# Driverless single-fork forklift, 300 kg

## Who needs it, and why
Assembly plants push tote dollies and light shelves by hand through narrow aisles. They want a small driverless truck that puts one wide fork under the load, lifts it clear of the floor and carries it.

## The work
- Carry 300 kg, centred 350 mm from the fork's heel.
- Enter dollies whose clear opening is 340 mm wide and 95 mm high. Dock within 10 mm and 1°.
- Know that the load is fully home before lifting.
- Lift at least 130 mm, in at most 4 s.
- Travel at 1.2 m/s empty and 0.7 m/s loaded.
- Work 8 hours on a charge, with 20 loads an hour and moving half the time. The site charges at 48 V, from docks and hand chargers.

## Limits
- At most 1,050 mm long, 450 mm wide and 1,750 mm high.
- At most 260 kg with battery, for mezzanine floors.
- Turn on the spot within a 700 mm radius.

## Place
- Indoors, dry, on concrete with 3% ramps, 2 mm steps and 5 mm gaps. Floors are not flat.
- People work beside it: ISO 3691-4 applies. The fork must stand three times its rated load (ISO 2330).

## Service
- One person changes the battery on site, without lifting gear.

## Business
- 300 trucks a year.
- Build cost below €12,000. One-off tooling below €20,000 in all.
- Processes and suppliers are open.

# The design

X runs rearward from the bumper, Z up from the floor.

## Carrying 300 kg on a light, narrow truck

1. **A leg under the load, no counterweight.** With driven wheels 110 mm ahead of the heel, the load acts 460 mm behind them: 300 × 0.46 = 138 kg·m. Even at the full 1,050 mm length, a counterweighted body has its centre at best about 350 mm ahead of the axle, so it weighs 138 / 0.35 = 394 kg. The limit is 260. A flat leg runs under the fork instead. With an estimated truck centre 34 mm behind the axle, its casters carry (2.26 kN × 34 + 2.94 kN × 460 + 0.33 kN × 216) / 475 = 3.2 kN. I design for 3.5 kN, to cover ramps.

2. **Everything under 95 mm.** Floor clearance 20, leg plate 19, gap 4, fork bars 38.5 and deck 3 make 84.5 mm. Leg casters with 75 mm wheels don't fit: wheel 75, top plate 6, carrier 12.7 and deck 3 make 96.7. I take 50 mm twin wheels, 63 high. The fork is 300 wide: docking errors of 10 mm, plus 480 × sin 1° = 8.4 mm at the tip, fit the 20 mm left on each side.

3. **Two driven wheels steer.** A steered nose wheel with fixed leg wheels would pivot about the leg wheels, and the nose would sweep at least 819 mm. Two side wheels at X 324, steering by speed difference, give √(590² + 150²) = 609 mm at the fork's tip. All other wheels must then swivel.

## Keeping the driven wheels on the floor

4. **A sprung nose and a rocking tail.** At the foot of a 3% ramp, nose casters 216 mm ahead of the axle rise 6.5 mm; a step makes that 8.5. Rigid casters would lift the driven wheels. So they sit on a rocker that two springs hold on a buffer, and rise 10.4 mm. The leg casters sit on a beam that rocks on a lengthwise pin and accepts 6.6 mm between them, so a twisted floor does not unload one driven wheel.

5. **Drive.** A ramp with load takes 530 kg × 9.81 × (0.03 + 0.02 rolling) = 260 N, or 11.7 N·m a wheel. A 400 W servo through 20:1 gives 1.27 × 20 × 0.88 = 22 N·m, and 150 rpm on a 180 mm wheel gives 1.41 m/s. With the nose casters over a dip and the leg wheels trailing rearward, the leg takes only 2.8 kN, so each driven wheel carries up to (5.2 − 2.8) / 2 = 1.2 kN; the reducer's bearings take 3 kN, so the wheel bolts straight to its flange.

## Lifting from behind the load

6. **Ball screw with the same servo.** Load and fork need 336 × 9.81 = 3.3 kN. A 25 × 5 ball screw behind a 5:1 reducer gives 6 kN at 50 mm/s. A trapezoidal screw at about 35% efficiency would ask 3.3 kN × 5 mm / (2π × 0.35 × 5) = 1.5 N·m of a 1.27 N·m motor. One servo type used three times serves the cost aim. The screw hangs from two angular-contact bearings, so the load pulls it straight.

7. **Two rails, four blocks.** The load's moment about the screw is 2.94 kN × 0.408 m = 1.2 kN·m. Blocks 224 mm apart turn that into 2.7 kN each, light work for size 25.

8. **Fork.** Two S355 tines, 25.4 thick, carry the bending. A 3.2 mm bevel along each one's outer edge clears the deck's bend and takes 2% of the section. It runs on round the heel and up the shank, so that no notch ends where the stress is highest. At three times the load, each shank sees 1.68 kN·m on 0.98 × 25.4 × 43.7²/6 = 7,920 mm³: 212 MPa, plus 4 in tension. The blade, 38.5 deep, reaches 4.41 kN × 352 mm / 6,140 mm³ = 253 MPa. Both stay under 345. The tines end at X 768, ahead of the casters; a middle bar and a bent deck carry on to the tip.

## A frame without costly tools

9. **Plate and bent sheet.** Press dies for the covers alone would use up the €20,000. Laser-cut plate, welded and then machined where it guides, needs fixtures only. The leg is the tongue of the base plate: 3.5 kN × 415 mm gives about 90 MPa at the mast and bends it about 2.5 mm. A ramp's crest takes another 4 of the 20 mm clearance.

10. **Seeing and stopping.** One lidar leans forward on a post above the body. Safety scanners look out of both nose corners, and a small one sits in the leg's tip. At 1.7 m/s² with 0.15 s reaction and 0.2 m to spare, 1.4 m/s needs 1 m. The tip's field reaches only 0.3 m, which limits fork-first travel to 0.3 m/s. A sprung flap at the heel reports the load; two shoulder screws stop it.

## Making it

- **Frame, mast, fork:** laser-cut or sawn S355, welded. Rail, shelf and bearing-block seats in the mast are milled in one setting; so are the carriage's.
- **Covers:** DC01 sheet, bent from large blanks; hand-touched edges are broken.
- **Deck and post:** the deck is bent from S700MC, with an inner radius of 6 mm, twice its thickness; the post is welded from S235.
- **Panel, straps, small brackets:** bent galvanised sheet.
- **Round parts:** turned. Wheel cores are cast-iron bar with a cast polyurethane rubber tread, whose simple mould is one of the few tools.
- **Small pieces:** diffusers milled from acrylic, the charging socket's cup printed in PETG, springs coiled, circuit boards made to order.
- **Bought:** servos, reducers, screw, guides, casters, sensors, battery, switchgear.

## Leads

- 48 V runs from the battery through isolator and contactor to the drives; 24 V stays live in every stop.
- The tip scanner's leads lie in a taped groove in the leg.
- The load switch's lead hangs in a loop that follows the fork.
- The console's leads have slack, so the hood comes forward before they are unplugged.

## Assembly and service

1. Fit equaliser, tip scanner and rocker to the base; dowel and bolt on the mast.
2. Build the screw with its bearings on the bench, then fit it, the rails and the lift motor.
3. Screw the fork to its blocks, and last to the nut; run it through its stroke.
4. Add drives, wheels, battery stand and panel.
5. Add post, head, skirt and rear cover; then battery and hood.

For a battery change, six hood screws and two crossbar screws come out, the leads of console and pack are unplugged, and the 15 kg pack lifts out over the nose.

## Check against the brief

- **300 kg at 350 mm:** met by calculation. A dolly bearing on the deck's edges near the tip gives an estimated 220 MPa in its lips at 1.33 times the load, against 700. To be tested.
- **Opening:** met, 300 × 84.5 mm in 340 × 95. **Docking accuracy:** to be tested.
- **Load home:** switch and stops provided; to be tested with real dollies.
- **Lift:** met, 150 mm against 130; about 3 s, plus ramps, against 4.
- **Speed:** met nose first, 1.4 m/s empty and 0.8 loaded, where 1.2 and 0.7 are asked. Missed fork first, at 0.3 m/s. To the buyer: is that enough for docking, with longer runs made nose first? If not, the tip scanner must see 1.2² / 3.4 + 0.18 + 0.2 = 0.8 m.
- **8 hours:** missed once the pack ages; to be tested. 48 × 35 / 8 = 210 W is available; electronics take about 147 W and motion about 50, so the margin is thin: 94% of the pack must be usable. Aged to 80%, it falls short. With 90% usable, that takes 197 × 8 / 48 / 0.8 / 0.9 = 46 Ah, which the model doesn't have yet.
- **48 V charging:** nose contacts and a side socket take 54.6 V at 20 A; their fit to the site's chargers isn't shown. To the buyer: which contact height, plug and end voltage do these have?
- **Size:** met, 914 × 400 × 1,576 mm within 1,050 × 450 × 1,750.
- **Mass:** 230 kg estimated, of 260 allowed; to be weighed.
- **Turning:** met, 609 of 700 mm.
- **Ramps and gaps:** met by calculation; a 50 mm wheel sinks only 0.1 mm into a 5 mm gap.
- **2 mm steps:** missed from rest with a load. The small leg wheels need 3.2 kN × 0.43 = 1.4 kN, and rated drive gives 0.49. At 0.3 m/s the truck's 24 J covers the 6 J of lift, so it takes steps rolling. Stopped against a step, the truck must back off and take it at 0.3 m/s; the run-up is to be tested.
- **ISO 2330:** not yet shown at the heel, elsewhere met by calculation; to be tested. Tines and middle bar reach at most 253 of 345 MPa in plain bending. The peak at the heel's 7 mm inner radius, and fatigue at 160 loads a day, are still to be worked out; if either fails, the radius must grow. A load on the deck's edges near the tip gives 220 × 3 / 1.33 = 496 MPa. S235 would yield at 235, so the deck is of S700MC, a dearer sheet that yields at 700. **ISO 3691-4:** to be assessed.
- **Battery change:** met, one person lifts the 15 kg pack by its grips; one of 46 Ah would weigh about 20 kg.
- **Cost and tooling:** not costed; quotes for 300 trucks a year are needed before release. Cut plate, bent sheet and one servo type serve them.

## Next

The first three hold up the release of the model that follows.

1. Load the deck's edges near the tip to three times the rating.
2. Get the buyer's answers on chargers and fork-first speed. A scanner that sees 0.8 m may alter the leg's tip, and the model doesn't have it.
3. Work out the heel's peak stress and fatigue, and draw in a pack of at least 46 Ah.
4. Program the run-up and try it on a 2 mm step with 300 kg.

design.py (build123d, millimetres) builds the pieces and their assembly, and ends with product, the parts list, where each made piece names the folder of its shop programs. Its other words: bodies: what moves as one, the first standing still; joins: how the copies of a body hold; joints: a tree, each at 0 in the pose drawn; stops: copies that meet at the end of a range; couples: gears, screws, belts and cables; followers: pushed along until they touch; rolls: how it runs on the floor; springs: their two ends; cables: drawn only; order: each copy with the way it comes from, and how far; show: about six seconds of the product at work; along: threaded on before the wire is fixed; carries: the load of its use; yearly: how many are made in a year; spec: the ratings, loads, sizes and flows of such a product; drives: what moves each axis; tools: tool points with their payload; unit: two parts of one bought reducer or screw. Part 1 of 4:

FILE: design.py
"""Single-fork autonomous forklift for 300 kg, 914 x 400 x 1576.

X runs rearward from the bumper's face, Z up from the floor; the truck's left side is -Y.
"""
from functools import cache
from math import asin, cos, degrees, pi, radians, sin, sqrt, tan

from build123d import *

# ---------------------------------------------------------------- stock and standard parts
HOOD_T, SHEET_T, HEAVY_T, PANEL_T = 1.52, 1.9, 3.04, 3.42  # 16, 14, 11 and 10 gauge
PLATE_6, PLATE_13, PLATE_16, PLATE_19, PLATE_25 = 6.35, 12.7, 15.88, 19.05, 25.4  # inch plate
BOARD_T = 1.6
PITCH = {3: 0.5, 4: 0.7, 5: 0.8, 6: 1, 8: 1.25, 10: 1.5, 12: 1.75}  # ISO 261 coarse
TAP_DRILL = {3: 2.5, 4: 3.3, 5: 4.2, 6: 5, 8: 6.8, 10: 8.5, 12: 10.2}
CLEAR = {3: 3.4, 4: 4.5, 5: 5.5, 6: 6.6, 8: 9, 10: 11, 12: 13.5}  # ISO 273 medium
COUNTERBORE = {6: (11, 6.5), 8: (14.5, 8.5)}  # diameter, depth
CAP_HEAD = {3: (5.5, 2.5), 4: (7, 3), 5: (8.5, 4), 6: (10, 5), 8: (13, 6), 12: (18, 10)}  # ISO 4762: diameter, key
BUTTON_HEAD = {3: (5.7, 1.65, 2), 4: (7.6, 2.2, 2.5), 6: (10.5, 3.3, 4)}  # ISO 7380: diameter, height, key
SUNK_HEAD = {4: (8.96, 2.5), 8: (17.92, 5)}  # ISO 10642: diameter, key
CLINCH = {4: (5.4, 7.9), 5: (6.4, 8.7)}  # self-clinching nuts: hole, body
STUD_FOOT, STUD_ROOM = (12, 0.8), (13.5, 1.2)  # M3 weld stud: its plate, and the recess over it
STUD_HOLE, COVER_HOLE = 4.3, 4.1  # wide holes for M3 studs and screws whose places come from welds and bends
LEAD_IN = 0.5  # chamfer on seats, spigots and shaft ends
TIGHT, SLIP = -0.02, 0.02  # reamed holes for solid dowels, off the dowel's size

# ---------------------------------------------------------------- main sizes
LENGTH, WIDTH, CLEARANCE = 914, 400, 20
AXLE_X, WHEEL_D = 324, 180
AXLE_Z = WHEEL_D / 2
WHEEL_W, TRACK = 48, 342
BODY_W = WIDTH - 4  # over the covers, so that their screws' heads stay within the bumper's width
PAYLOAD_KG, LOAD_CENTRE = 300, 350
STROKE = 150
OVERRUN = 6  # from the upper buffers' first touch to the steel stop
SIDES = (-1, 1)  # left, right

# ---------------------------------------------------------------- covers
NOSE_X, HOOD_X, SEAM_X, REAR_X, TOP_Z = 21.5, 83.5, 312.5, 429.5, 1121.5
CORNER, HOOD_R = 30, 4  # chamfer of skirt and hood, and the inner radius of the hood's bends
SEAM_GAP = 1
INNER_Y = BODY_W / 2 - SHEET_T  # inside of skirt and hood
SKIRT_RISE, CONSOLE_RISE = 218, 876.5  # the two 45 degree edges: Z = X + rise
SKIRT_FOOT_Z, SKIRT_FOOT_X, ARCH_R = 39.5, 140, 100
RECESS_Z, RECESS_TOP, RECESS_X = 94, 134, 121
RECESS_FLAT = 10  # straight ends of each corner recess's wall
RECESS_REACH = RECESS_X - NOSE_X - SHEET_T  # from the corner, along front and side
SEAM_SCREW_Z, SEAM_SCREW_OFF = (535, 1101), 5.5
HOOD_SCREW, SKIRT_SCREW = (123, 350), (217.5, 49)
LIGHT_AT, LIGHT_L, LIGHT_W = (196, 337), 280, 10
DIFFUSER_L, DIFFUSER_W, DIFFUSER_T, LIGHT_STUD = 312, 22, 6.1, 148  # behind the skirt
LED_POCKET, LIGHT_PLUG = (278, 8, 3), 132  # length, width and depth; the board's plug from its middle
SOCKET_AT, SOCKET_WINDOW, SOCKET_FLANGE, SOCKET_PITCH = (352.5, 244.5), 48, 32, 25
SOCKET_CUP, SOCKET_DEPTH, SOCKET_STUD, SOCKET_D = (82, 56, 18), 10, 32.5, 22
CONTACT_Z, CONTACT_FACE, CONTACT_STUD = 208, (140, 30), 80  # charging contacts in the nose
EYE_Z, EYE_NOTCH = 262, (3, 19)
EYE_Y, EYE_D, EYE_STUD = 170, 12, 17
REAR_FOOT_Z, REAR_FLANGE, REAR_SCREW_Y = 88, 20, 90
FINGER_GAP = 25  # ISO 13854, between the raised fork and the ends of its slots
VENT_L, VENT_W, VENT_PITCH = 70, 4, 12  # air and sound slots in hood and rear cover
CONSOLE_X = TOP_Z - CONSOLE_RISE  # where slope and top meet
DISPLAY_S, STOP_S, BUTTON_S = 117, 46.5, (107, 168.5)  # down the slope from its upper edge
DISPLAY, BEZEL_T = (200, 146), 5
DISPLAY_CUT, DISPLAY_DEEP, DISPLAY_SCREWS = (190, 136), 30, 75  # two holes of VESA 75
GASKET_T, GASKET_FITTED = 3, 2  # foam under the bezel
CONTROL_Y, CONTROL_HOLE = -145, 22.3  # IEC 60947-5-1 hole for 22 mm operators
CONTROL_AT = {"stop": (CONTROL_Y, STOP_S), "reset": (CONTROL_Y, BUTTON_S[0]), "start": (CONTROL_Y, BUTTON_S[1]),
              "release": (-CONTROL_Y, BUTTON_S[0])}  # the brake release is on the right
HOOK, HOOK_Y, HOOK_PLAY = (18, 10), 160, 0.5  # the hood hangs on the panel's upper edge
HANDLE_D = 52  # the isolator's handle, sunk in the hood's right side

# ---------------------------------------------------------------- base, leg and casters
BASE_TOP = CLEARANCE + PLATE_19
BASE_FRONT_X, BUMPER_END_X, BUMPER_Z, BUMPER_H = 25, 55, 21, 14
BASE_NOSE_Y, LEG_Y, TONGUE_Y, WHEEL_WELL_X = 166, 141, 48, 228
BUMPER_SCREW_Y, BUMPER_LEAD_Y = (-78, 0, 78), 20
CARRIER, CARRIER_BARB = (4, 300, 10), 0.5  # the rail that the safety edge snaps onto
CASTER_D, CASTER_H, CASTER_TRAIL, CASTER_PLATE_D, CASTER_PLATE_T = 50, 63, 20, 70, 6
CASTER_BOLTS, WELL_R, FRONT_WELL_R = 38, 52, 55  # square of screws, room to swivel, and to rise with the rocker
FRONT_CASTER_X, LEG_CASTER_X = 88, 819
FRONT_CASTER_Y, LEG_CASTER_Y = 135, 100
ARM_L, ARM_Y = 80, (22, 138)  # the equaliser's arms over the leg casters
BEAM, BEAM_Z, BEAM_RELIEF = (40, 88), 40.5, (32, 2)  # its middle: along and across, underside, and the way for the fork's spine
BEAM_TOP = CASTER_H - BEAM_RELIEF[1]
BEAM_PIN, BEAM_PIN_Z, BEAM_BUSH, BEAM_COLLAR, BEAM_PLAY = (12, 70), (BEAM_Z + BEAM_TOP) / 2, (14, 17), (20, 1), 0.3  # ISO 8734 pin, ISO 3547 bushes
BEAM_BUSH_PLAY = 0.05  # bore E10 as pressed in, on the m6 pin
BEAM_SWING = degrees(asin((BEAM_Z - BASE_TOP) / (BEAM[1] / 2)))  # to the leg: one caster may stand 6.5 higher than the other
LEG_LUG_OFF = BEAM[0] / 2 + BEAM_COLLAR[1] + BEAM_PLAY
TIP_SENSOR_X, TIP_SENSOR_D, TIP_SENSOR_H = 892, 33, 20
TIP_POCKET, TIP_SCREW_Y = (37, 62, 12), 25
GROOVE_X, GROOVE_W, GROOVE_DEEP = 236, 9.525, 7.5  # cable way in the leg
STRIP_X, STRIP = 406, (370, 25, 0.5)  # the tape that closes it
PIVOT_X, PIVOT_Z, PIVOT_D = 205, CASTER_H + PLATE_13 / 2, 16  # front rocker
HUB, HUB_L, BUSH_D, BUSH_L, BUSH_COLLAR, LUG_Y, LUG_W = 30, 120, 20, 20, 1.5, 62, 36
CLIP_GROOVE, CLIP_T, CLIP_PLAY = 12, 1.3, 0.5  # DIN 6799 12, and its room beside the welded lug
SPRING_X, SPRING_Y, SPRING_D, SPRING_WIRE, SPRING_L = 150, 38, 32, 4.5, 44
GUIDE_STEM, GUIDE_HOLE, GUIDE_D, GUIDE_CAP = 16, 19, 22, (34, 5)
ROCKER_FRONT_X, ROCKER_UP = 60, 6  # degrees: the front casters rise 10.4, where the foot of a 3 % ramp with a 2 mm step asks 8.5
ROCKER_RISE = (PLATE_13 / 2 + (PIVOT_X - SPRING_X + GUIDE_D / 2) * sin(radians(ROCKER_UP))) / cos(radians(ROCKER_UP)) - PLATE_13 / 2  # at the guides' steps
BUFFER_D, BUFFER_H, BUFFER_X, BUFFER_Y, ROCKER_BUFFER_X = 20, 25, 415, 80, 72
ROCKER_TOP = CASTER_H + PLATE_13

# ---------------------------------------------------------------- mast and lift
RAIL_X, RAIL_Y, RAIL_Z, RAIL_L = 376, 78, 90, 480  # the rails run 6 past the blocks at both steel stops
RAIL_SEAT, SEAT_PLAY, SEAT_R = 4, 1, 8  # milled seats: height of their shoulders, room across, corner radius
RAIL_W, RAIL_H, RAIL_PITCH, BLOCK_H, BLOCK_W, BLOCK_L, BLOCK_BOLTS = 23, 22, 60, 36, 70, 84, (57, 45)  # size 25 flanged guide, ISO 12090
BLOCK_Z = (142, 366)
MAST_Y, MAST_FRONT_X, MAST_REAR_X, PANEL_X = 116, 262, RAIL_X + RAIL_SEAT, 290
MAST_FACE_X, CHEEK_REAR_X = MAST_REAR_X - PLATE_19, MAST_REAR_X - 3  # the step takes the weld
CHEEK_Y = MAST_Y + PLATE_16  # outer face
FOOT_TOP, FOOT_END_X = BASE_TOP + PLATE_16, 405
FOOT_BOLTS = [(277, y) for y in (-96, -32, 32, 96)] + [(392, y) for y in (-96, -32, 32, 96)]
FOOT_DOWELS, DOWEL_DEEP = [(277, -64), (392, 64)], 13
SHELF_Z, SHELF_FRONT_X, CROWN_Z = 587, 324, 1080
SHELF_T, SHELF_Y, SHELF_TONGUE_Y, SHELF_WAY_Y, SHELF_BOLT_Y, SHELF_DOWEL_Y = 18, 108, 50, 58, (68, 96), 82
SHELF_TOP, CROWN_TOP, MAST_TOP = SHELF_Z + SHELF_T, CROWN_Z + PLATE_13, SHELF_Z + 25
NUT_WAY_Y, NUT_WAY_Z, STEADY_Z, STEADY_Y, STEADY_WAY_Y = 43, 350, 322, 22, 26.5
STEADY_BOLT_Y, STEADY_DOWEL_Y, STEADY_WING_Y = 34, 45.5, 52
SOLID_PINS = {"Shelf dowel": (8, 24), "Steady dowel": (6, 20), "Flap pin": (3, 16)}  # ISO 2338
PIN_IN_MAST = 13  # the rest stands proud of the seat
SCREW_X, SCREW_D, SCREW_LEAD, NUT_D, NUT_BOLTS = RAIL_X, 25, 5, 40, 51  # ball screw 25 x 5, DIN 69051 nut
NUT_Z, NUT_BLOCK, NUT_BLOCK_BOLTS = 372, (70, 80, 40), (60, 20)
NUT_HOLES = [(NUT_BOLTS / 2 * cos(radians(a)), NUT_BOLTS / 2 * sin(radians(a))) for a in (45, 90, 135, 225, 270, 315)]
THRUST_BEARING, STEADY_BEARING = (20, 47, 14), (17, 35, 10)  # 7204 and 6003: bore, outside, width
THRUST_Z, STEADY_BEARING_Z = SHELF_TOP - 10, STEADY_Z + 4
HOUSING_D, HOUSING_SPIGOT, HOUSING_FLANGE, HOUSING_BOLTS, LIP_D = 96, 62, 14, 80, 41
HOUSING_HOLE, HOUSING_NOSE = CLEAR[6], 56  # the nose is the lift's upper steel stop
LANTERN_H, LANTERN_WAIST, LANTERN_FLANGE = 82, 60, 10
LANTERN_Z = SHELF_TOP + HOUSING_FLANGE
COUPLING_Z, COUPLING_D, COUPLING_L, SET_SCREW_Z = LANTERN_Z + 19, 40, 55, (11, 42)
LIFT_GEAR_Z, LIFT_GEAR_L, LIFT_RATIO = LANTERN_Z + LANTERN_H, 70, 5
LIMIT_Z, LIMIT_SIZE, LIMIT_SCREW_Y = (381, 556), (36, 18, 18), (50, 61)
LOOP_Y, LOOP_Z, LOOP_WAY, CHEEK_WAY_Z = 44, 300, 16, 330  # where cables leave the mast

# ---------------------------------------------------------------- wheel drives
SERVO, SERVO_PILOT, SERVO_BOLTS, SHAFT_D, SHAFT_L, KEY = 60, 50, 70, 14, 30, 5  # 400 W servo, 60 mm flange
STATOR_L, BRAKE_L, ENCODER_L, SERVO_FLANGE = 82, 32, 21, 8
SERVO_PLUGS = {"power": (-10, 62), "brake": (0, 98), "encoder": (10, 124)}  # across, along
SERVO_NM, SERVO_RPM, WHEEL_RATIO = 1.27, 3000, 20
GEAR, GEAR_L, GEAR_PILOT, GEAR_BOLTS, GEAR_INPUT, GEAR_NECK = 64, 94, 60, 74, 62, 60  # right-angle reducer
BRACKET_BOLTS = [(-48, -28), (-48, 38), (43, -28), (43, 38), (0, 96)]  # about the axle
BRACKET_DOWELS = [(-48, 5), (43, 5)]
CORE_D, HUB_RECESS_D, HUB_RECESS, HUB_BOSS, HUB_BOLTS, HUB_PIN, HUB_TURN = 150, 62, 6.5, 30, 45, 5, -13
WEB_T, DISH_D = 11, 126
WEB_IN = WHEEL_W / 2 - HUB_RECESS - WEB_T  # the web's inner face, from the wheel's middle
OUTPUT_FACE = TRACK / 2 + WEB_IN - CHEEK_Y  # the reducer's flange, from its mounting face

# ---------------------------------------------------------------- fork
HEEL_X, FORK_W, DECK_Z, TINE_Z = 434, 300, 84.5, 43
TINE_TOP, CARRIAGE_X = DECK_Z - HEAVY_T, RAIL_X + BLOCK_H
CARRIAGE_BACK_X, CARRIAGE_TOP = CARRIAGE_X + PLATE_13, SHELF_Z - BUFFER_H - STROKE
TINE_Y, SHANK_X, TINE_END_X = 118.5, 381, 768  # inner face
TINE_MID_Y = TINE_Y + PLATE_25 / 2
HEEL_R, SHANK_KNEE_Z, SHANK_TOP_X = 7, 140, 398
CARRIAGE_SEAT = PLATE_16 - PLATE_13  # depth of the blocks' seats
RIB, RIB_X = (25, 38), (465, 740)
SPINE_END_X, TIP_BAR, TIP_BEVEL = 869, (20, 22), 27
SPINE_NOTCH_X = (778, 857)  # over the equaliser
TIP_X, LIP_Z = LENGTH - TIP_BAR[0], DECK_Z - TIP_BAR[1]
LEDGE, LEDGE_Y, LEDGE_R = 5, 142, 6.35  # the tip bar's ledge under the deck: width, and where and how it runs out
DECK_CUT_X, DECK_CUT_R, DECK_HOLES = 747, 8, [(475, 63), (700, 63)]  # no hole in the low lips near the tip
DECK_R, TINE_BEVEL = 2 * HEAVY_T, 3.2  # inner radius of the deck's bends, for S700MC, and the tines' bevel that clears it
TINE_SCREW_X, SPINE_SCREW_X = (520, 630, 740), (530, 700, 870)
FLAP_BLOCK, FLAP_BLOCK_Z, FLAP_PIN_Z, FLAP_L, FLAP_LEAN = (8, 20), 151, 165, 80, 17
FLAP_W, FLAP_SWING, FLAP_EAR, FLAP_SCREW_Y, FLAP_SPRING_Y = 80, 13, 12.5, 11, 26
FLAP_PIN_X = CARRIAGE_BACK_X + FLAP_BLOCK[0] / 2
FLAP_OFF = FLAP_BLOCK[0] / 2 * cos(radians(FLAP_LEAN)) + (FLAP_BLOCK_Z + FLAP_BLOCK[1] - FLAP_PIN_Z) * sin(radians(FLAP_LEAN))
FLAP_SPRING_Z, FLAP_SPRING_D, FLAP_SPRING_WIRE, FLAP_SPRING_L = 155.5, 6, 0.6, 11.8
ROLLER_X, ROLLER_Z, ROLLER_D = 438, 113, 11.5
SWITCH_L, SWITCH_TRAVEL, SWITCH_PITCH, SWITCH_RECESS = 26, 6.5, 1, (26, 3.5)  # M12 x 1; its lock nut is sunk
HEEL_STOP, HEEL_STOP_HEAD = (8, 12, 11), (13, 5.5)  # ISO 7379 8 x 12: shoulder, its length, thread; in line with the roller
FLAP_PRESSED, FLAP_STOP_Y, FLAP_STOP_L, FLAP_STOP_TIP = radians(FLAP_LEAN - FLAP_SWING), 25, 25, 6  # set screws beside the switch
FLAP_STOP_X = FLAP_PIN_X + (FLAP_OFF + (FLAP_PIN_Z - ROLLER_Z - FLAP_STOP_TIP / 2) * sin(FLAP_PRESSED)) / cos(FLAP_PRESSED)

# ---------------------------------------------------------------- post and head
POST, POST_TOP, ANTENNA_Z, ANTENNA_L = 60, 1383.5, 1178, 110
POST_WALL, POST_BOLTS, CABLE_WAY, ANTENNA_OFF = 3, (40, 90), 40, 16.5
SMA_D, SMA_PITCH, SMA_HEX, JACK_IN, JACK_OUT = 6.35, 0.706, 8, 6, 8  # RP-SMA, 1/4-36 UNS
POST_Z = CROWN_TOP + PLATE_6
CAP_L, HEAD_Z = 100, POST_TOP + PLATE_6
HEAD_W, HEAD_BOLTS = 120, (76, 88)
HEAD_REAR_X, HEAD_TOP, HEAD_RIDGE_X, HEAD_STEP_X, HEAD_FACE, HEAD_CHAMFER, HEAD_LEAN = AXLE_X + CAP_L / 2, 1535, 253, 244.5, 95, 17, 42
HEAD_SLOT, HEAD_SLOT_AT, HEAD_SLOT_PITCH = (32, 7), (317.5, 1430), 20
HEAD_EYE, HEAD_OVAL, HEAD_HOLES = (294, 1404), (344, 1404), [(221, 1470), (210, 1453), (225, 1435.5)]
TOP_LIDAR_S, TOP_LIDAR_FOOT, TOP_LIDAR_D, TOP_LIDAR_H = 50, (78, 3), (69, 62.5), 72
TOP_LIDAR_BOLTS = 34
NOSE_LIDAR_X, NOSE_LIDAR_D, NOSE_LIDAR_Z = 60, 42, 98
NOSE_LIDAR_Y, NOSE_LIDAR_BODY, NOSE_BRACKET_Y, NOSE_BRACKET_X = 150, (50, 50, 42), 11, 100
ROOF_TOP = RECESS_TOP + SHEET_T

# ---------------------------------------------------------------- battery and electrical panel
BATTERY_X, BATTERY_Z, BATTERY = 183, 145, (142, 289, 275)  # 13 cells in series, 48 V 35 Ah
STAND_Y, STAND_FOOT_X, STAND_BOLT_X, STAND_BOLT_Y = 146, (144, 222), (158, 208), 162
STRAP_W, STRAP_SCREW_Z, CROSSBAR_Y, CROSSBAR_SCREW_Y = 30, (106, 128), 173, 163
PAD, PAD_FITTED, PAD_Y = (STRAP_W, 40, 5), 3.5, 115  # foam under the crossbar
BATTERY_TOP = BATTERY_Z + BATTERY[2]
CROSSBAR_Z = BATTERY_TOP + PAD_FITTED
PANEL_Z, PANEL_TOP, PANEL_FLANGE_X, PANEL_SCREW_Z = 470, TOP_Z - 3, 328, (482, 685, 1066)
GROMMETS, GROMMET_D = [(-20, 870), (-36, 1062)], 32
SADDLE_Y, SADDLE_Z, SADDLE = (-78, -42, -14, 16, 44, 78, 103), 620, (24, 30)  # hold the leads behind the panel
UNITS = {  # on the panel, seen from the front: across, up, width, height, depth
    "right drive": (-100, 570, 84, 130, 28), "lift drive": (0, 570, 84, 130, 28), "left drive": (100, 570, 84, 130, 28),
    "breaker": (-168, 570, 40, 90, 60), "chopper": (168, 570, 40, 130, 28), "contactor": (72, 775, 56, 90, 58), "converter": (-4, 775, 84, 90, 36),
    "safety relay": (-102, 775, 100, 90, 70), "speaker": (126, 775, 46, 90, 30), "computer": (-95, 970, 100, 110, 45),
    "switch": (55, 970, 100, 70, 26), "radio": (-74, 970, 76, 70, 26)}
BEHIND = ("switch", "radio")  # on the panel's back
EAR_OFF, EAR_T, PLUG_H, PLUG_DEEP, FIELD_DEEP = 7, 3, 8, 15, 55  # the safety relay has a second tier of plugs
HANDLE_AT = (PANEL_X - PANEL_T - UNITS["breaker"][4] / 2, UNITS["breaker"][1])
CONTROLLER_AT, CONTROLLER, CONTROLLER_BOLTS, STANDOFF_L = (58, 970), (150, 100), (140, 70), 12
SHIELD_H, SHIELD_BOLTS = 32, 178
PLUG_PITCH = 16  # the controller's keyed plugs, along its lower and upper edge
CONTROLLER_PLUGS = (("host", "supply", "safety", "speaker", "battery", "right light", "drives", "left light"),
                    ("flap", "lower limit", "upper limit", "right eye", "left eye", "tip", "start", "reset"))

BOTTOM = (Align.CENTER, Align.CENTER, Align.MIN)
TOP = (Align.CENTER, Align.CENTER, Align.MAX)
UP, DOWN, AFT, FORE = (0, 0, 1), (0, 0, -1), (1, 0, 0), (-1, 0, 0)


# ================================================================ modelling helpers
def facing(point, way):
    """A place at point whose z runs along way."""
    return Plane(origin=point, z_dir=way).location


def side_plane(y):
    """The side view at y: x is X, y is Z, and z points to the left."""
    return Plane.XZ.offset(-y)


def square(across, along=None):
    """The corners of a rectangle about the origin."""
    return [(i * across / 2, j * (along or across) / 2) for i in SIDES for j in SIDES]


def circle_of(d, count, start=45):
    return [(d / 2 * cos(radians(start + k * 360 / count)), d / 2 * sin(radians(start + k * 360 / count))) for k in range(count)]


def profile(*corners, mode=Mode.ADD):
    """Adds a polygon to the open sketch; a third number rounds that corner."""
    face = Face(Wire.make_polygon([corner[:2] for corner in corners]))
    for x, y, radius in (corner for corner in corners if len(corner) > 2):
        face = face.fillet_2d(radius, [face.vertices().sort_by_distance((x, y, 0))[0]])
    add(face, mode=mode)


def holes(points, d):
    """Round holes in the open sketch."""
    with Locations(*points):
        Circle(d / 2, mode=Mode.SUBTRACT)


def bore(places, d, depth):
    """Holes that run from each place down its z."""
    with Locations(*places):
        Cylinder(d / 2, depth, align=TOP, mode=Mode.SUBTRACT)


def tapped(places, d, depth):
    """Blind threads, drilled three pitches deeper."""
    bore(places, d, depth)
    bore(places, TAP_DRILL[d], depth + 3 * PITCH[d])


def reamed(places, d, depth, point=0.6):
    """Blind H7 holes for dowels, which end in the drill's point."""
    bore(places, d, depth)
    with Locations(*[place * Pos(0, 0, -depth) for place in places]):
        Cone(0, d / 2 - 0.1, point * (d / 2 - 0.1), align=TOP, mode=Mode.SUBTRACT)


def lead_in(place, d):
    """Chamfers the mouth of a bore that runs from place down its z."""
    with Locations(place):
        Cone(d / 2, d / 2 + LEAD_IN, LEAD_IN, align=TOP, mode=Mode.SUBTRACT)


def seats(rows, z, depth):
    """Milled seats (x, y, width, length) that run from the height z by depth."""
    for x, y, width, length in rows:
        with BuildSketch(Plane.XY.offset(z)) as seat:
            with Locations((x, y)):
                RectangleRounded(width, length, SEAT_R)
        extrude(seat.sketch, amount=depth, mode=Mode.SUBTRACT)


def counterbored(points, d, thickness):
    with Locations(*[(*point, thickness) for point in points]):
        CounterBoreHole(CLEAR[d] / 2, COUNTERBORE[d][0] / 2, COUNTERBORE[d][1])


def countersunk(points, d, thickness):
    with Locations(*[(*point, thickness) for point in points]):
        CounterSinkHole(CLEAR[d] / 2, SUNK_HEAD[d][0] / 2, counter_sink_angle=90)


def setback(t, angle=90, radius=None):
    """From a bend's tangent to its sharp outer corner; the inner radius is one thickness unless it is given."""
    return ((radius or t) + t) * tan(radians(angle / 2))


def bend(plane, a, b, angle, t, radius=None):
    """Bends the sheet that lies on plane along its edge a to b (the metal to the right), toward z if angle is positive.
    Gives the next flange's plane: its origin at a, x along the edge and y away from the bend."""
    a, b, normal, radius = plane.from_local_coords(a), plane.from_local_coords(b), plane.z_dir, radius or t
    axis = Axis(a + normal * (t + radius if angle > 0 else -radius), (b - a) * (1 if angle > 0 else -1))
    add(Solid.revolve(Face(Wire.make_polygon([a, b, b + normal * t, a + normal * t])), abs(angle), axis))
    return Plane(Vertex(a).rotate(axis, abs(angle)).center(), b - a, normal.rotate(Axis((0, 0, 0), axis.direction), abs(angle)))


# ================================================================ base and leg
@cache
def make_base_plate():
    """Floor of the body and support leg in one plate."""
    horn = CORNER - 2
    with BuildPart() as part:
        with BuildSketch():
            profile((BASE_FRONT_X, 0), (BASE_FRONT_X, BASE_NOSE_Y), (BASE_FRONT_X + horn, BASE_NOSE_Y + horn), (SKIRT_FOOT_X, BASE_NOSE_Y + horn),
                    (SKIRT_FOOT_X, INNER_Y), (WHEEL_WELL_X, INNER_Y, 4), (WHEEL_WELL_X, LEG_Y, 4), (LEG_CASTER_X - WELL_R, LEG_Y, 10),
                    (LEG_CASTER_X - WELL_R, TONGUE_Y, WELL_R), (LENGTH, TONGUE_Y, 10), (LENGTH, 0))
            holes([(FRONT_CASTER_X, FRONT_CASTER_Y)], 2 * FRONT_WELL_R)
            profile((BUMPER_END_X + 5, FRONT_CASTER_Y), (SKIRT_FOOT_X, FRONT_CASTER_Y), (SKIRT_FOOT_X, WIDTH / 2), (BUMPER_END_X + 5, WIDTH / 2), mode=Mode.SUBTRACT)
            mirror(about=Plane.XZ)
            with Locations((BASE_FRONT_X, BUMPER_LEAD_Y)):
                SlotOverall(44, 20, mode=Mode.SUBTRACT)  # way for the bumper's lead
            holes(FOOT_BOLTS, 12)
            holes([(SPRING_X, s * SPRING_Y) for s in SIDES], 8)
            holes([(x, s * STAND_BOLT_Y) for x in STAND_BOLT_X for s in SIDES], 6)
            holes([(ROCKER_BUFFER_X, 0), *[(BUFFER_X, s * BUFFER_Y) for s in SIDES]], 6)
            holes([(TIP_SENSOR_X, s * TIP_SCREW_Y) for s in SIDES], 3)
        extrude(amount=PLATE_19)
        with BuildSketch(Plane.XY.offset(PLATE_19)):
            with Locations((TIP_SENSOR_X, 0)):
                RectangleRounded(*TIP_POCKET[:2], 5)
        extrude(amount=-TIP_POCKET[2], mode=Mode.SUBTRACT)
        with BuildSketch(Plane.XY.offset(PLATE_19)):
            with Locations(((GROOVE_X + TIP_SENSOR_X) / 2, 0)):
                SlotCenterToCenter(TIP_SENSOR_X - GROOVE_X, GROOVE_W)
        extrude(amount=-GROOVE_DEEP, mode=Mode.SUBTRACT)
        reamed([Pos(*point, PLATE_19) for point in FOOT_DOWELS], 10, DOWEL_DEEP)
        tapped([facing((BASE_FRONT_X, y, BUMPER_Z + BUMPER_H / 2 - CLEARANCE), FORE) for y in BUMPER_SCREW_Y], 4, 10)
    return part.part


@cache
def make_leg_lug():
    """The leg hangs by two of these from the equaliser's pin, which is pressed into them."""
    top = BEAM_TOP - BEAM_PIN_Z
    with BuildPart() as part:
        with BuildSketch():
            profile((-LUG_W / 2, BASE_TOP - BEAM_PIN_Z), (LUG_W / 2, BASE_TOP - BEAM_PIN_Z), (LUG_W / 2, top, 6), (-LUG_W / 2, top, 6))
            holes([(0, 0)], BEAM_PIN[0] + TIGHT)
        extrude(amount=PLATE_13)
    return part.part


@cache
def make_equaliser():
    """Shares the load between the leg casters, so that both drive wheels keep theirs on a twisted floor; the origin is on its pin."""
    long, wide = BEAM
    with BuildPart() as part:
        with Locations((0, 0, BEAM_Z - BEAM_PIN_Z)):
            Box(long, wide, CASTER_H - BEAM_Z, align=BOTTOM)
        with Locations((0, 0, CASTER_H - BEAM_PIN_Z)):
            Box(long, *BEAM_RELIEF, align=TOP, mode=Mode.SUBTRACT)
        bore([facing((long / 2, 0, 0), AFT)], BEAM_BUSH[0], long)
    return part.part


@cache
def make_caster_plate():
    """Reaches out from the equaliser over a leg caster; the origin is on the swivel."""
    inner, outer = (y - LEG_CASTER_Y for y in ARM_Y)
    with BuildPart() as part:
        with BuildSketch():
            profile((-ARM_L / 2, inner), (ARM_L / 2, inner), (ARM_L / 2, outer, 25), (-ARM_L / 2, outer, 25))
        extrude(amount=PLATE_13)
        counterbored(square(CASTER_BOLTS), 6, PLATE_13)
    return part.part


@cache
def make_rocker_lug():
    with BuildPart() as part:
        with BuildSketch():
            profile((-LUG_W / 2, BASE_TOP - PIVOT_Z), (LUG_W / 2, BASE_TOP - PIVOT_Z), (LUG_W / 2, LUG_W / 2, 15), (-LUG_W / 2, LUG_W / 2, 15))
            holes([(0, 0)], PIVOT_D)
        extrude(amount=PLATE_13)
    return part.part


@cache
def make_skirt_tab():
    with BuildPart() as part:
        with BuildSketch():
            profile((-16, BASE_TOP - SKIRT_SCREW[1]), (6.5, BASE_TOP - SKIRT_SCREW[1]), (6.5, 12, 4), (-16, 12, 4))
            holes([(0, 0)], 3)
        extrude(amount=PLATE_6)
    return part.part


@cache
def make_rocker_plate():
    """Carries both front casters; two springs press it down."""
    r = CASTER_PLATE_D / 2 + 1
    with BuildPart() as part:
        with BuildSketch():
            profile((ROCKER_FRONT_X, 0), (ROCKER_FRONT_X, FRONT_CASTER_Y + r, 16), (FRONT_CASTER_X + r, FRONT_CASTER_Y + r, r - 1),
                    (FRONT_CASTER_X + r, HUB_L / 2 - 2, 20), (PIVOT_X - HUB / 2, HUB_L / 2 - 2), (PIVOT_X - HUB / 2, 0))
            holes([(SPRING_X, SPRING_Y)], GUIDE_HOLE)
            mirror(about=Plane.XZ)
        extrude(amount=PLATE_13)
        counterbored([(FRONT_CASTER_X + x, s * FRONT_CASTER_Y + y) for s in SIDES for x, y in square(CASTER_BOLTS)], 6, PLATE_13)
    return part.part


@cache
def make_rocker_hub():
    with BuildPart() as part:
        with BuildSketch():
            Rectangle(HUB, HUB)
            holes([(0, 0)], BUSH_D)
        extrude(amount=HUB_L / 2, both=True)
    return part.part


PIN_GROOVE = LUG_Y + PLATE_13 + CLIP_PLAY
PIN_HALF = [(PIVOT_D / 2 - 0.025, PIN_GROOVE), (CLIP_GROOVE / 2, PIN_GROOVE), (CLIP_GROOVE / 2, PIN_GROOVE + CLIP_T + 0.05),
            (PIVOT_D / 2 - 0.025, PIN_GROOVE + CLIP_T + 0.05), (PIVOT_D / 2 - 0.025, PIN_GROOVE + 4), (PIVOT_D / 2 - 1.025, PIN_GROOVE + 5), (0, PIN_GROOVE + 5)]


@cache
def make_rocker_pin():
    """0.05 under its holes, with a clip groove at each end."""
    with BuildPart() as part:
        with BuildSketch(Plane.XZ):
            profile(*PIN_HALF, *[(r, -z) for r, z in reversed(PIN_HALF)])
        revolve(axis=Axis.Z)
    return part.part


GUIDE_STEP = ROCKER_TOP + ROCKER_RISE - BASE_TOP
GUIDE_SEAT = ROCKER_TOP + SPRING_L - BASE_TOP
GUIDE_BORE = 9
GUIDE_OUTSIDE = [(GUIDE_STEM / 2 - LEAD_IN, 0), (GUIDE_STEM / 2, LEAD_IN), (GUIDE_STEM / 2, GUIDE_STEP), (GUIDE_D / 2, GUIDE_STEP), (GUIDE_D / 2, GUIDE_SEAT),
                 (GUIDE_CAP[0] / 2, GUIDE_SEAT), (GUIDE_CAP[0] / 2, GUIDE_SEAT + GUIDE_CAP[1])]


@cache
def make_spring_guide():
    """Its cap seats the spring, and its step ends the rocker's rise."""
    with BuildPart() as part:
        with BuildSketch(Plane.XZ):
            profile(*GUIDE_OUTSIDE, (GUIDE_BORE / 2, GUIDE_OUTSIDE[-1][1]), (GUIDE_BORE / 2, 0))
        revolve(axis=Axis.Z)
    return part.part


@cache
def make_ring(inside, outside, height):
    """A coil spring as fitted, a bearing ring, a seal or a clip."""
    with BuildPart() as part:
        with BuildSketch():
            Circle(outside / 2)
            holes([(0, 0)], inside)
        extrude(amount=height)
    return part.part


def make_rocker_spring():
    return make_ring(SPRING_D - 2 * SPRING_WIRE, SPRING_D, SPRING_L)


def make_flap_spring():
    return make_ring(FLAP_SPRING_D - 2 * FLAP_SPRING_WIRE, FLAP_SPRING_D, FLAP_SPRING_L)


# ================================================================ mast
@cache
def make_mast_foot():
    with BuildPart() as part:
        with BuildSketch():
            profile((MAST_FRONT_X, -MAST_Y), (FOOT_END_X - 1, -MAST_Y, 8), (FOOT_END_X - 1, MAST_Y, 8), (MAST_FRONT_X, MAST_Y))
            holes(FOOT_BOLTS, CLEAR[12])
            holes(FOOT_DOWELS, 10)
        extrude(amount=PLATE_16)
    return part.part


@cache
def make_mast_cheek():
    """Side of the portal, drawn in side view. The reducer passes through its window."""
    knee, half = PANEL_Z - 10, GEAR / 2 + 2
    with BuildPart() as part:
        with BuildSketch():
            profile((MAST_FRONT_X, BASE_TOP), (CHEEK_REAR_X, BASE_TOP), (CHEEK_REAR_X, CROWN_Z), (PANEL_X, CROWN_Z), (PANEL_X, knee, 10), (MAST_FRONT_X, knee - 100, 30))
            with Locations((AXLE_X, AXLE_Z - half)):
                RectangleRounded(2 * half, half + GEAR_NECK + 2, 4, align=(Align.CENTER, Align.MIN), mode=Mode.SUBTRACT)
            holes([(AXLE_X + x, AXLE_Z + z) for x, z in BRACKET_BOLTS], 8)
            holes([(AXLE_X + x, AXLE_Z + z) for x, z in BRACKET_DOWELS], 6)
            holes([(AXLE_X, CHEEK_WAY_Z)], CABLE_WAY)
        extrude(amount=PLATE_16)
        tapped([facing((PANEL_X, z, PLATE_16 / 2), FORE) for z in PANEL_SCREW_Z], 5, 12)
    return part.part


RAIL_SCREW_Z = [RAIL_Z + RAIL_PITCH / 2 + k * RAIL_PITCH for k in range(RAIL_L // RAIL_PITCH)]
STEADY_BOLT_Z, SHELF_BOLT_Z = STEADY_Z + PLATE_19 / 2, SHELF_Z + SHELF_T / 2
MAST_SEATS = {"rail seat": [(s * RAIL_Y + SEAT_PLAY / 2, RAIL_Z + RAIL_L / 2, RAIL_W + SEAT_PLAY, RAIL_L + 18) for s in SIDES],  # each rail's datum edge lies on the left shoulder
              "seat of the shelf": [(s * (SHELF_Y + SHELF_WAY_Y - 8) / 2, SHELF_BOLT_Z + 2, SHELF_Y - SHELF_WAY_Y + 12, 48) for s in SIDES],
              "seat of the steady block": [(0, STEADY_BOLT_Z, 2 * STEADY_WING_Y + 4, 40)]}


@cache
def make_mast_plate():
    """Seen from the rear. The seats and dowel holes of rails, shelf and steady block are cut in one setting, in one plane through the screw's axis.
    The nut travels in the slot between the rails."""
    step = SHELF_Z - 10
    with BuildPart() as part:
        with BuildSketch():
            profile((0, FOOT_TOP), (MAST_Y, FOOT_TOP), (MAST_Y, MAST_TOP), (SHELF_WAY_Y, MAST_TOP), (SHELF_WAY_Y, step, 5), (NUT_WAY_Y, step), (NUT_WAY_Y, NUT_WAY_Z, 5),
                    (STEADY_WAY_Y, NUT_WAY_Z), (STEADY_WAY_Y, STEADY_Z - 6, 5), (0, STEADY_Z - 6))
            holes([(RAIL_Y, z) for z in RAIL_SCREW_Z], CLEAR[6])
            holes([(STEADY_BOLT_Y, STEADY_BOLT_Z)], 8)
            holes([(STEADY_DOWEL_Y, STEADY_BOLT_Z)], SOLID_PINS["Steady dowel"][0] + TIGHT)
            holes([(y, SHELF_BOLT_Z) for y in SHELF_BOLT_Y], CLEAR[8])
            holes([(SHELF_DOWEL_Y, SHELF_BOLT_Z)], SOLID_PINS["Shelf dowel"][0] + TIGHT)
            mirror(about=Plane.YZ)
            holes([(LOOP_Y, LOOP_Z)], LOOP_WAY)
        extrude(amount=PLATE_19)
        for rows in MAST_SEATS.values():
            seats(rows, PLATE_19, -RAIL_SEAT)
        tapped([facing((y, z, 0), DOWN) for y in LIMIT_SCREW_Y for z in LIMIT_Z], 3, 9)
    return part.part


SHELF_ROOT_R, STEADY_ROOT_R = 6.5, 4  # beside the wings, where the cutter ends


def shelf_outline(wing=0.0):
    """wing: how far the faces that lie on the mast stand ahead of the screw."""
    front, rear = SHELF_FRONT_X - SCREW_X, REAR_X - SHEET_T - SCREW_X
    profile((front, 0), (front, SHELF_TONGUE_Y, 12), (-wing, SHELF_TONGUE_Y, SHELF_ROOT_R), (-wing, SHELF_Y), (rear, SHELF_Y, 6), (rear, 0))
    mirror(about=Plane.XZ)


@cache
def make_mast_shelf():
    """The lift hangs from it; the origin is on the screw. Its top, its bore and the wings that are dowelled to the mast are cut in one setting."""
    with BuildPart() as part:
        with BuildSketch():
            shelf_outline()
            holes([(0, 0)], HOUSING_SPIGOT)
            holes(circle_of(HOUSING_BOLTS, 4), 6)
            holes([(BUFFER_X - SCREW_X, s * BUFFER_Y) for s in SIDES], 6)
        extrude(amount=SHELF_T)
        lead_in(Pos(0, 0, SHELF_T), HOUSING_SPIGOT)
        tapped([facing((0, s * y, SHELF_T / 2), FORE) for s in SIDES for y in SHELF_BOLT_Y], 8, 17)
        reamed([facing((0, s * SHELF_DOWEL_Y, SHELF_T / 2), FORE) for s in SIDES], SOLID_PINS["Shelf dowel"][0] + SLIP, 13, 0.36)
        tapped([facing((REAR_X - SHEET_T - SCREW_X, s * REAR_SCREW_Y, SHELF_T / 2), AFT) for s in SIDES], 3, 10)
    return part.part


@cache
def make_mast_crown():
    """Closes the portal; the origin is under the post."""
    front, rear = PANEL_X - AXLE_X, REAR_X - SHEET_T - AXLE_X
    with BuildPart() as part:
        with BuildSketch():
            profile((front, -CHEEK_Y - 6, 6), (rear, -CHEEK_Y - 6, 20), (rear, CHEEK_Y + 6, 20), (front, CHEEK_Y + 6, 6))
            holes([(0, 0)], CABLE_WAY)
            holes(square(*POST_BOLTS), 8)
        extrude(amount=PLATE_13)
        tapped([facing((rear, s * REAR_SCREW_Y, PLATE_13 / 2), AFT) for s in SIDES], 3, 10)
    return part.part


STEADY_DEPTH = STEADY_Z + PLATE_19 - STEADY_BEARING_Z + 0.2  # the outer ring has room to follow the warm screw


def steady_outline(wing=0.0):
    profile((-STEADY_Y, 0), (-STEADY_Y, STEADY_Y, 10), (-wing, STEADY_Y, STEADY_ROOT_R), (-wing, STEADY_WING_Y), (STEADY_Y - 8, STEADY_WING_Y), (STEADY_Y, STEADY_BOLT_Y + 7), (STEADY_Y, 0))
    mirror(about=Plane.XZ)


@cache
def make_steady_block():
    """Holds the floating bearing at the screw's foot. Its seat and the wings that are dowelled to the mast are cut in one setting."""
    with BuildPart() as part:
        with BuildSketch():
            steady_outline()
            holes([(0, 0)], STEADY_BEARING[1] - 5)
        extrude(amount=PLATE_19)
        bore([(0, 0, PLATE_19)], STEADY_BEARING[1], STEADY_DEPTH)
        lead_in(Pos(0, 0, PLATE_19), STEADY_BEARING[1])
        bore([facing((STEADY_Y, s * STEADY_BOLT_Y, PLATE_19 / 2), AFT) for s in SIDES], CLEAR[8], STEADY_Y)
        reamed([facing((0, s * STEADY_DOWEL_Y, PLATE_19 / 2), FORE) for s in SIDES], SOLID_PINS["Steady dowel"][0] + SLIP, 9, 0.36)
    return part.part


HOUSING_SEAT = THRUST_Z - SHELF_TOP
HOUSING_END = HOUSING_SEAT + 2 * THRUST_BEARING[2] - 0.5
SPIGOT_R = HOUSING_SPIGOT / 2 - 0.02
HOUSING_LOW = NUT_Z + NUT_BLOCK[2] + STROKE + OVERRUN - SHELF_TOP
HOUSING_BELOW = [(HOUSING_NOSE / 2 - LEAD_IN, HOUSING_LOW), (HOUSING_NOSE / 2, HOUSING_LOW + LEAD_IN), (HOUSING_NOSE / 2, -SHELF_T), (SPIGOT_R - LEAD_IN, -SHELF_T),
                 (SPIGOT_R, LEAD_IN - SHELF_T), (SPIGOT_R, 0), (HOUSING_D / 2, 0)]
HOUSING_ABOVE = [(SPIGOT_R - LEAD_IN, HOUSING_END), (SPIGOT_R, HOUSING_END - LEAD_IN), (SPIGOT_R, HOUSING_FLANGE), (HOUSING_D / 2, HOUSING_FLANGE)]
HOUSING_INSIDE = [(THRUST_BEARING[1] / 2 + LEAD_IN, HOUSING_END), (THRUST_BEARING[1] / 2, HOUSING_END - LEAD_IN), (THRUST_BEARING[1] / 2, HOUSING_SEAT),
                  (LIP_D / 2, HOUSING_SEAT), (LIP_D / 2, HOUSING_LOW)]


@cache
def make_bearing_housing():
    """H7 seat for the two 7204 bearings, which stand on its lip. In an overrun the nut block meets its nose, in line with the screw."""
    with BuildPart() as part:
        with BuildSketch(Plane.XZ):
            profile(*HOUSING_BELOW, *reversed(HOUSING_ABOVE), *HOUSING_INSIDE)
        revolve(axis=Axis.Z)
        bore([(*point, HOUSING_FLANGE) for point in circle_of(HOUSING_BOLTS, 4)], HOUSING_HOLE, HOUSING_FLANGE)
    return part.part


LANTERN_LIP = HOUSING_END + 0.5 - HOUSING_FLANGE
LANTERN_BELOW = [(HOUSING_SPIGOT / 2 + LEAD_IN, 0), (HOUSING_SPIGOT / 2, LEAD_IN), (HOUSING_SPIGOT / 2, LANTERN_LIP), (LIP_D / 2, LANTERN_LIP)]
LANTERN_ABOVE = [(SERVO_PILOT / 2 + LEAD_IN, LANTERN_H), (SERVO_PILOT / 2, LANTERN_H - LEAD_IN), (SERVO_PILOT / 2, LANTERN_FLANGE), (LIP_D / 2, LANTERN_FLANGE)]


@cache
def make_motor_lantern():
    """Shuts in the outer rings, encloses the coupling and carries the lift's reducer."""
    with BuildPart() as part:
        with BuildSketch(Plane.XZ):
            profile(*reversed(LANTERN_BELOW), (HOUSING_D / 2, 0), (HOUSING_D / 2, LANTERN_FLANGE), (LANTERN_WAIST / 2, LANTERN_FLANGE),
                    (LANTERN_WAIST / 2, LANTERN_H - LANTERN_FLANGE), (HOUSING_D / 2, LANTERN_H - LANTERN_FLANGE), (HOUSING_D / 2, LANTERN_H), *LANTERN_ABOVE)
        revolve(axis=Axis.Z)
        bore([(*point, LANTERN_FLANGE) for point in circle_of(HOUSING_BOLTS, 4)], HOUSING_HOLE, LANTERN_FLANGE)
        bore([(*point, LANTERN_H) for point in circle_of(HOUSING_BOLTS, 4)], 11, LANTERN_FLANGE)  # for the driver
        bore([(*point, LANTERN_H) for point in circle_of(SERVO_BOLTS, 4, 0)], 5, LANTERN_FLANGE)
        bore([facing((-LANTERN_WAIST / 2, 0, COUPLING_Z + SET_SCREW_Z[1] - LANTERN_Z), FORE)], 12, 10)  # reaches the coupling's set screw
    return part.part


NUT_BLOCK_BACK = CARRIAGE_X - SCREW_X


@cache
def make_nut_block():
    """Stands on the ball nut's flange and carries the carriage. It finds its place across the carriage on the screw, and is tightened last."""
    length, width, height = NUT_BLOCK
    with BuildPart() as part:
        with BuildSketch():
            with Locations((NUT_BLOCK_BACK - length / 2, 0)):
                Rectangle(length, width)
            holes([(0, 0)], NUT_D)
        extrude(amount=height)
        lead_in(facing((0, 0, 0), DOWN), NUT_D)
        tapped([facing((*point, 0), DOWN) for point in NUT_HOLES], 6, 13)
        tapped([facing((NUT_BLOCK_BACK, y, height / 2 + z), AFT) for y, z in square(*NUT_BLOCK_BOLTS)], 8, 14)
    return part.part


# ================================================================ wheel drives
@cache
def make_drive_bracket():
    """Locates the reducer on the axle; the origin is on the axle."""
    front, rear, foot = MAST_FRONT_X - AXLE_X, CHEEK_REAR_X + 2 - AXLE_X, BASE_TOP + 3 - AXLE_Z
    with BuildPart() as part:
        with BuildSketch():
            profile((front, foot, 6), (rear, foot, 6), (rear, 52, 6), (GEAR / 2, 72, 10), (GEAR / 2, 112, 8), (-GEAR / 2, 112, 8), (-GEAR / 2, 72, 10), (front, 52, 6))
            holes([(0, 0)], GEAR_PILOT)
            holes(circle_of(GEAR_BOLTS, 4), CLEAR[6])
            holes(BRACKET_DOWELS, 6)
        extrude(amount=PLATE_13)
        countersunk(BRACKET_BOLTS, 8, PLATE_13)
    return part.part


@cache
def make_drive_bracket_right():
    with BuildPart() as part:
        add(mirror(make_drive_bracket(), Plane.YZ, mode=Mode.PRIVATE))
    return part.part


CORE_EDGE = 2
CORE_RIM = [(CORE_D / 2 - CORE_EDGE, WHEEL_W / 2), (CORE_D / 2, WHEEL_W / 2 - CORE_EDGE), (CORE_D / 2, CORE_EDGE - WHEEL_W / 2), (CORE_D / 2 - CORE_EDGE, -WHEEL_W / 2)]

CORE_DISH = [(DISH_D / 2 + 1, -WHEEL_W / 2), (DISH_D / 2, 1 - WHEEL_W / 2), (DISH_D / 2, WEB_IN - 4), (DISH_D / 2 - 4, WEB_IN), (HUB_BOSS / 2 + LEAD_IN, WEB_IN),
             (HUB_BOSS / 2, WEB_IN + LEAD_IN), (HUB_BOSS / 2, WEB_IN + WEB_T)]
CORE_FACE = [(HUB_RECESS_D / 2, WEB_IN + WEB_T), (HUB_RECESS_D / 2, WHEEL_W / 2)]
HUB_HOLES, HUB_PINS = circle_of(HUB_BOLTS, 6, 0), circle_of(HUB_BOLTS, 2, 90)


@cache
def make_wheel_core():
    """Dished over the reducer's nose; +z is the outer face."""
    with BuildPart() as part:
        with BuildSketch(Plane.XZ):
            profile(*CORE_RIM, *CORE_DISH, *CORE_FACE)
        revolve(axis=Axis.Z)
        bore([(*point, WEB_IN + WEB_T) for point in HUB_HOLES], CLEAR[6], WEB_T)
        bore([(*point, WEB_IN + WEB_T) for point in HUB_PINS], HUB_PIN, WEB_T)
    return part.part


@cache
def make_wheel_tread():
    """Polyurethane, 93 Shore A, cast on the core."""
    root = WHEEL_W / 2 - CORE_EDGE
    with BuildPart() as part:
        with BuildSketch(Plane.XZ):
            profile((CORE_D / 2, -root), (WHEEL_D / 2, 2 - root, 3), (WHEEL_D / 2, root - 2, 3), (CORE_D / 2, root))
        revolve(axis=Axis.Z)
    return part.part


# ================================================================ fork and carriage
BLOCK_SCREWS = [(s * RAIL_Y + y, z + dz) for s in SIDES for z in BLOCK_Z for y, dz in square(*BLOCK_BOLTS)]
NUT_BLOCK_SCREWS = [(y, NUT_Z + NUT_BLOCK[2] / 2 + z) for y, z in square(*NUT_BLOCK_BOLTS)]
HEEL_STOPS = [(s * RAIL_Y, ROLLER_Z) for s in SIDES]
CARRIAGE_SEATS = {"seat of a left block": [(SEAT_PLAY / 2 - RAIL_Y, z, BLOCK_W + SEAT_PLAY, BLOCK_L + 1) for z in BLOCK_Z],  # their left shoulders locate the fork
                  "seat of a right block": [(RAIL_Y, z, BLOCK_W + SEAT_PLAY, BLOCK_L + 1) for z in BLOCK_Z],  # these follow their rail
                  "seat of the nut block": [(0, NUT_Z + NUT_BLOCK[2] / 2, 2 * (RAIL_Y - BLOCK_W / 2 + SEAT_R + 2), NUT_BLOCK[2] + 2 * SEAT_R + 2)]}
FLAP_SCREWS = [(s * FLAP_SCREW_Y, FLAP_BLOCK_Z + FLAP_BLOCK[1] / 2) for s in SIDES]
FLAP_STOPS = [(s * FLAP_STOP_Y, ROLLER_Z) for s in SIDES]
DECK_SCREWS = [(x, s * TINE_MID_Y) for x in TINE_SCREW_X for s in SIDES] + [(x, 0) for x in SPINE_SCREW_X]


def carriage_outline():
    sill = BASE_TOP + BUFFER_H
    profile((-TINE_Y, sill), (TINE_Y, sill), (TINE_Y, CARRIAGE_TOP), (-TINE_Y, CARRIAGE_TOP))


@cache
def make_carriage_plate():
    """Seen from the rear, welded between the tines; its lower and upper edges meet the buffers. z = 0 is the plane of its five seats, which are milled after welding."""
    with BuildPart() as part:
        with BuildSketch(Plane.XY.offset(-CARRIAGE_SEAT)):
            carriage_outline()
            holes([(0, ROLLER_Z)], 12)
            holes(FLAP_STOPS + HEEL_STOPS, 6)
            holes(FLAP_SCREWS, CLEAR[4])
        extrude(amount=PLATE_16)
        for rows in CARRIAGE_SEATS.values():
            seats(rows, 0, -CARRIAGE_SEAT)
        counterbored(BLOCK_SCREWS + NUT_BLOCK_SCREWS, 8, PLATE_13)
        bore([(0, ROLLER_Z, PLATE_13)], *SWITCH_RECESS)
        bore([facing((*point, -CARRIAGE_SEAT), DOWN) for point in FLAP_SCREWS], 8, CARRIAGE_SEAT)
    return part.part


@cache
def make_tine():
    """Blade and shank in one, drawn in side view, with no hole near the heel. Three times the rated load (ISO 2330) gives 216 MPa in the shank and 253 in the blade."""
    with BuildPart() as part:
        with BuildSketch():
            profile((SHANK_X, TINE_Z, 12), (TINE_END_X, TINE_Z), (TINE_END_X, TINE_TOP), (CARRIAGE_BACK_X, TINE_TOP, HEEL_R), (CARRIAGE_BACK_X, CARRIAGE_TOP),
                    (SHANK_TOP_X, CARRIAGE_TOP, 4), (SHANK_X, SHANK_KNEE_Z, 100))
        extrude(amount=PLATE_25)
        chamfer(part.edges().sort_by_distance((TINE_SCREW_X[1], TINE_TOP, PLATE_25))[0], TINE_BEVEL)  # runs on round the heel and up the shank
        tapped([facing((x, TINE_TOP, PLATE_25 / 2), (0, 1, 0)) for x in TINE_SCREW_X], 4, 11)
    return part.part


@cache
def make_tine_right():
    with BuildPart() as part:
        add(mirror(make_tine(), Plane.XY, mode=Mode.PRIVATE))
    return part.part


@cache
def make_spine():
    """The middle bar of the fork, notched over the equaliser. Under a lowered load it lands on the leg's lugs, before its end can touch the tip sensor."""
    start, (heel, toe), high = RIB_X[0] + RIB[0], SPINE_NOTCH_X, LIP_Z + 0.5
    with BuildPart() as part:
        with BuildSketch():
            profile((start, TINE_Z), (heel, TINE_Z), (heel, high, 5), (toe, high, 3), (toe, TINE_Z),
                    (SPINE_END_X, TINE_Z), (SPINE_END_X, high, 3), (TIP_X - LEDGE, high), (TIP_X - LEDGE, TINE_TOP), (start, TINE_TOP))
        extrude(amount=PLATE_25)
        tapped([facing((x, TINE_TOP, PLATE_25 / 2), (0, 1, 0)) for x in SPINE_SCREW_X], 4, 11)
    return part.part


@cache
def make_heel_rib():
    with BuildPart() as part:
        Box(RIB[0], 2 * TINE_Y, RIB[1])
    return part.part


@cache
def make_toe_rib():
    with BuildPart() as part:
        Box(RIB[0], TINE_Y - PLATE_25 / 2, RIB[1])
    return part.part


@cache
def make_tip_bar():
    """Its bevel leads the fork under a load, and its ledge carries the deck's end between the lips."""
    long, high = TIP_BAR[0] / 2, TIP_BAR[1] / 2
    with BuildPart() as part:
        with BuildSketch(Plane.XZ):
            profile((-long - LEDGE, -high), (long, -high), (long, high - (2 * long - 1) * tan(radians(TIP_BEVEL))), (1 - long, high), (-long, high),
                    (-long, high - HEAVY_T), (-long - LEDGE, high - HEAVY_T))
        extrude(amount=FORK_W / 2, both=True)
        with BuildSketch():
            with Locations(*[(-long - LEDGE_R, s * FORK_W / 2) for s in SIDES]):
                SlotCenterToCenter(FORK_W - 2 * LEDGE_Y, 2 * LEDGE_R, rotation=90)
        extrude(amount=high, both=True, mode=Mode.SUBTRACT)
    return part.part


@cache
def make_deck():
    """A channel that lies over the leg like a lid, cut away where the casters swivel."""
    t, r, end = HEAVY_T, DECK_R, TIP_X - 0.5
    edge, low, lip = FORK_W / 2 - setback(t, radius=r), CLEARANCE + 0.5 - TINE_TOP, LIP_Z - TINE_TOP
    with BuildPart() as part:
        with BuildSketch():
            profile((HEEL_X, 0), (end, 0), (end, edge), (HEEL_X, edge))
        extrude(amount=t)
        bend(Plane.XY, (HEEL_X, edge), (end, edge), -90, t, r)
        with BuildSketch(side_plane(FORK_W / 2)):
            profile((HEEL_X, -r), (HEEL_X, low, 2), (DECK_CUT_X, low, 3), (DECK_CUT_X + lip - low, lip, DECK_CUT_R), (end, lip), (end, -r))
            holes([(x, z - TINE_TOP) for x, z in DECK_HOLES], 4.5)
        extrude(amount=t)
        mirror(about=Plane.XZ)
        countersunk(DECK_SCREWS, 4, t)
    return part.part


FLAP_BLOCK_L = FLAP_W - 2 * setback(HOOD_T) - 1  # clear of the flap's bends


@cache
def make_hinge_block():
    """Its upper edge is the flap's rest stop; the origin is on the face against the carriage, under the pins."""
    thick, high = FLAP_BLOCK
    with BuildPart() as part:
        with BuildSketch():
            with Locations((0, FLAP_BLOCK_Z + high / 2 - FLAP_PIN_Z)):
                Rectangle(FLAP_BLOCK_L, high)
            holes([(y, z - FLAP_PIN_Z) for y, z in FLAP_SCREWS], 4)
            holes([(s * FLAP_SPRING_Y, FLAP_SPRING_Z - FLAP_PIN_Z) for s in SIDES], FLAP_SPRING_D + 0.5)
        extrude(amount=thick)
        reamed([facing((s * FLAP_BLOCK_L / 2, 0, thick / 2), (s, 0, 0)) for s in SIDES], SOLID_PINS["Flap pin"][0] + TIGHT, 12)
    return part.part


@cache
def make_flap():
    """The origin is on the pins and y runs up the flap. The heel stops take the load 5 mm after the switch trips; behind them, two set screws guard the switch."""
    t, top = HOOD_T, 7
    edge, face = FLAP_W / 2 - setback(t), Plane.XY.offset(FLAP_OFF)
    with BuildPart() as part:
        with BuildSketch(face):
            profile((0, top), (0, top - FLAP_L), (edge - 2, top - FLAP_L, 6), (edge - 2, -FLAP_EAR), (edge, -FLAP_EAR), (edge, top))
        extrude(amount=t)
        bend(face, (edge, top), (edge, -FLAP_EAR), -90, t)
        with BuildSketch(Plane.YZ.offset(FLAP_W / 2 - t)):
            profile((top, FLAP_OFF - t), (-FLAP_EAR, FLAP_OFF - t), (-FLAP_EAR, -3.2, 3), (2, -3.2, 3), (top, 0))
            holes([(0, 0)], 3.2)
        extrude(amount=t)
        mirror(about=Plane.YZ)
    return part.part
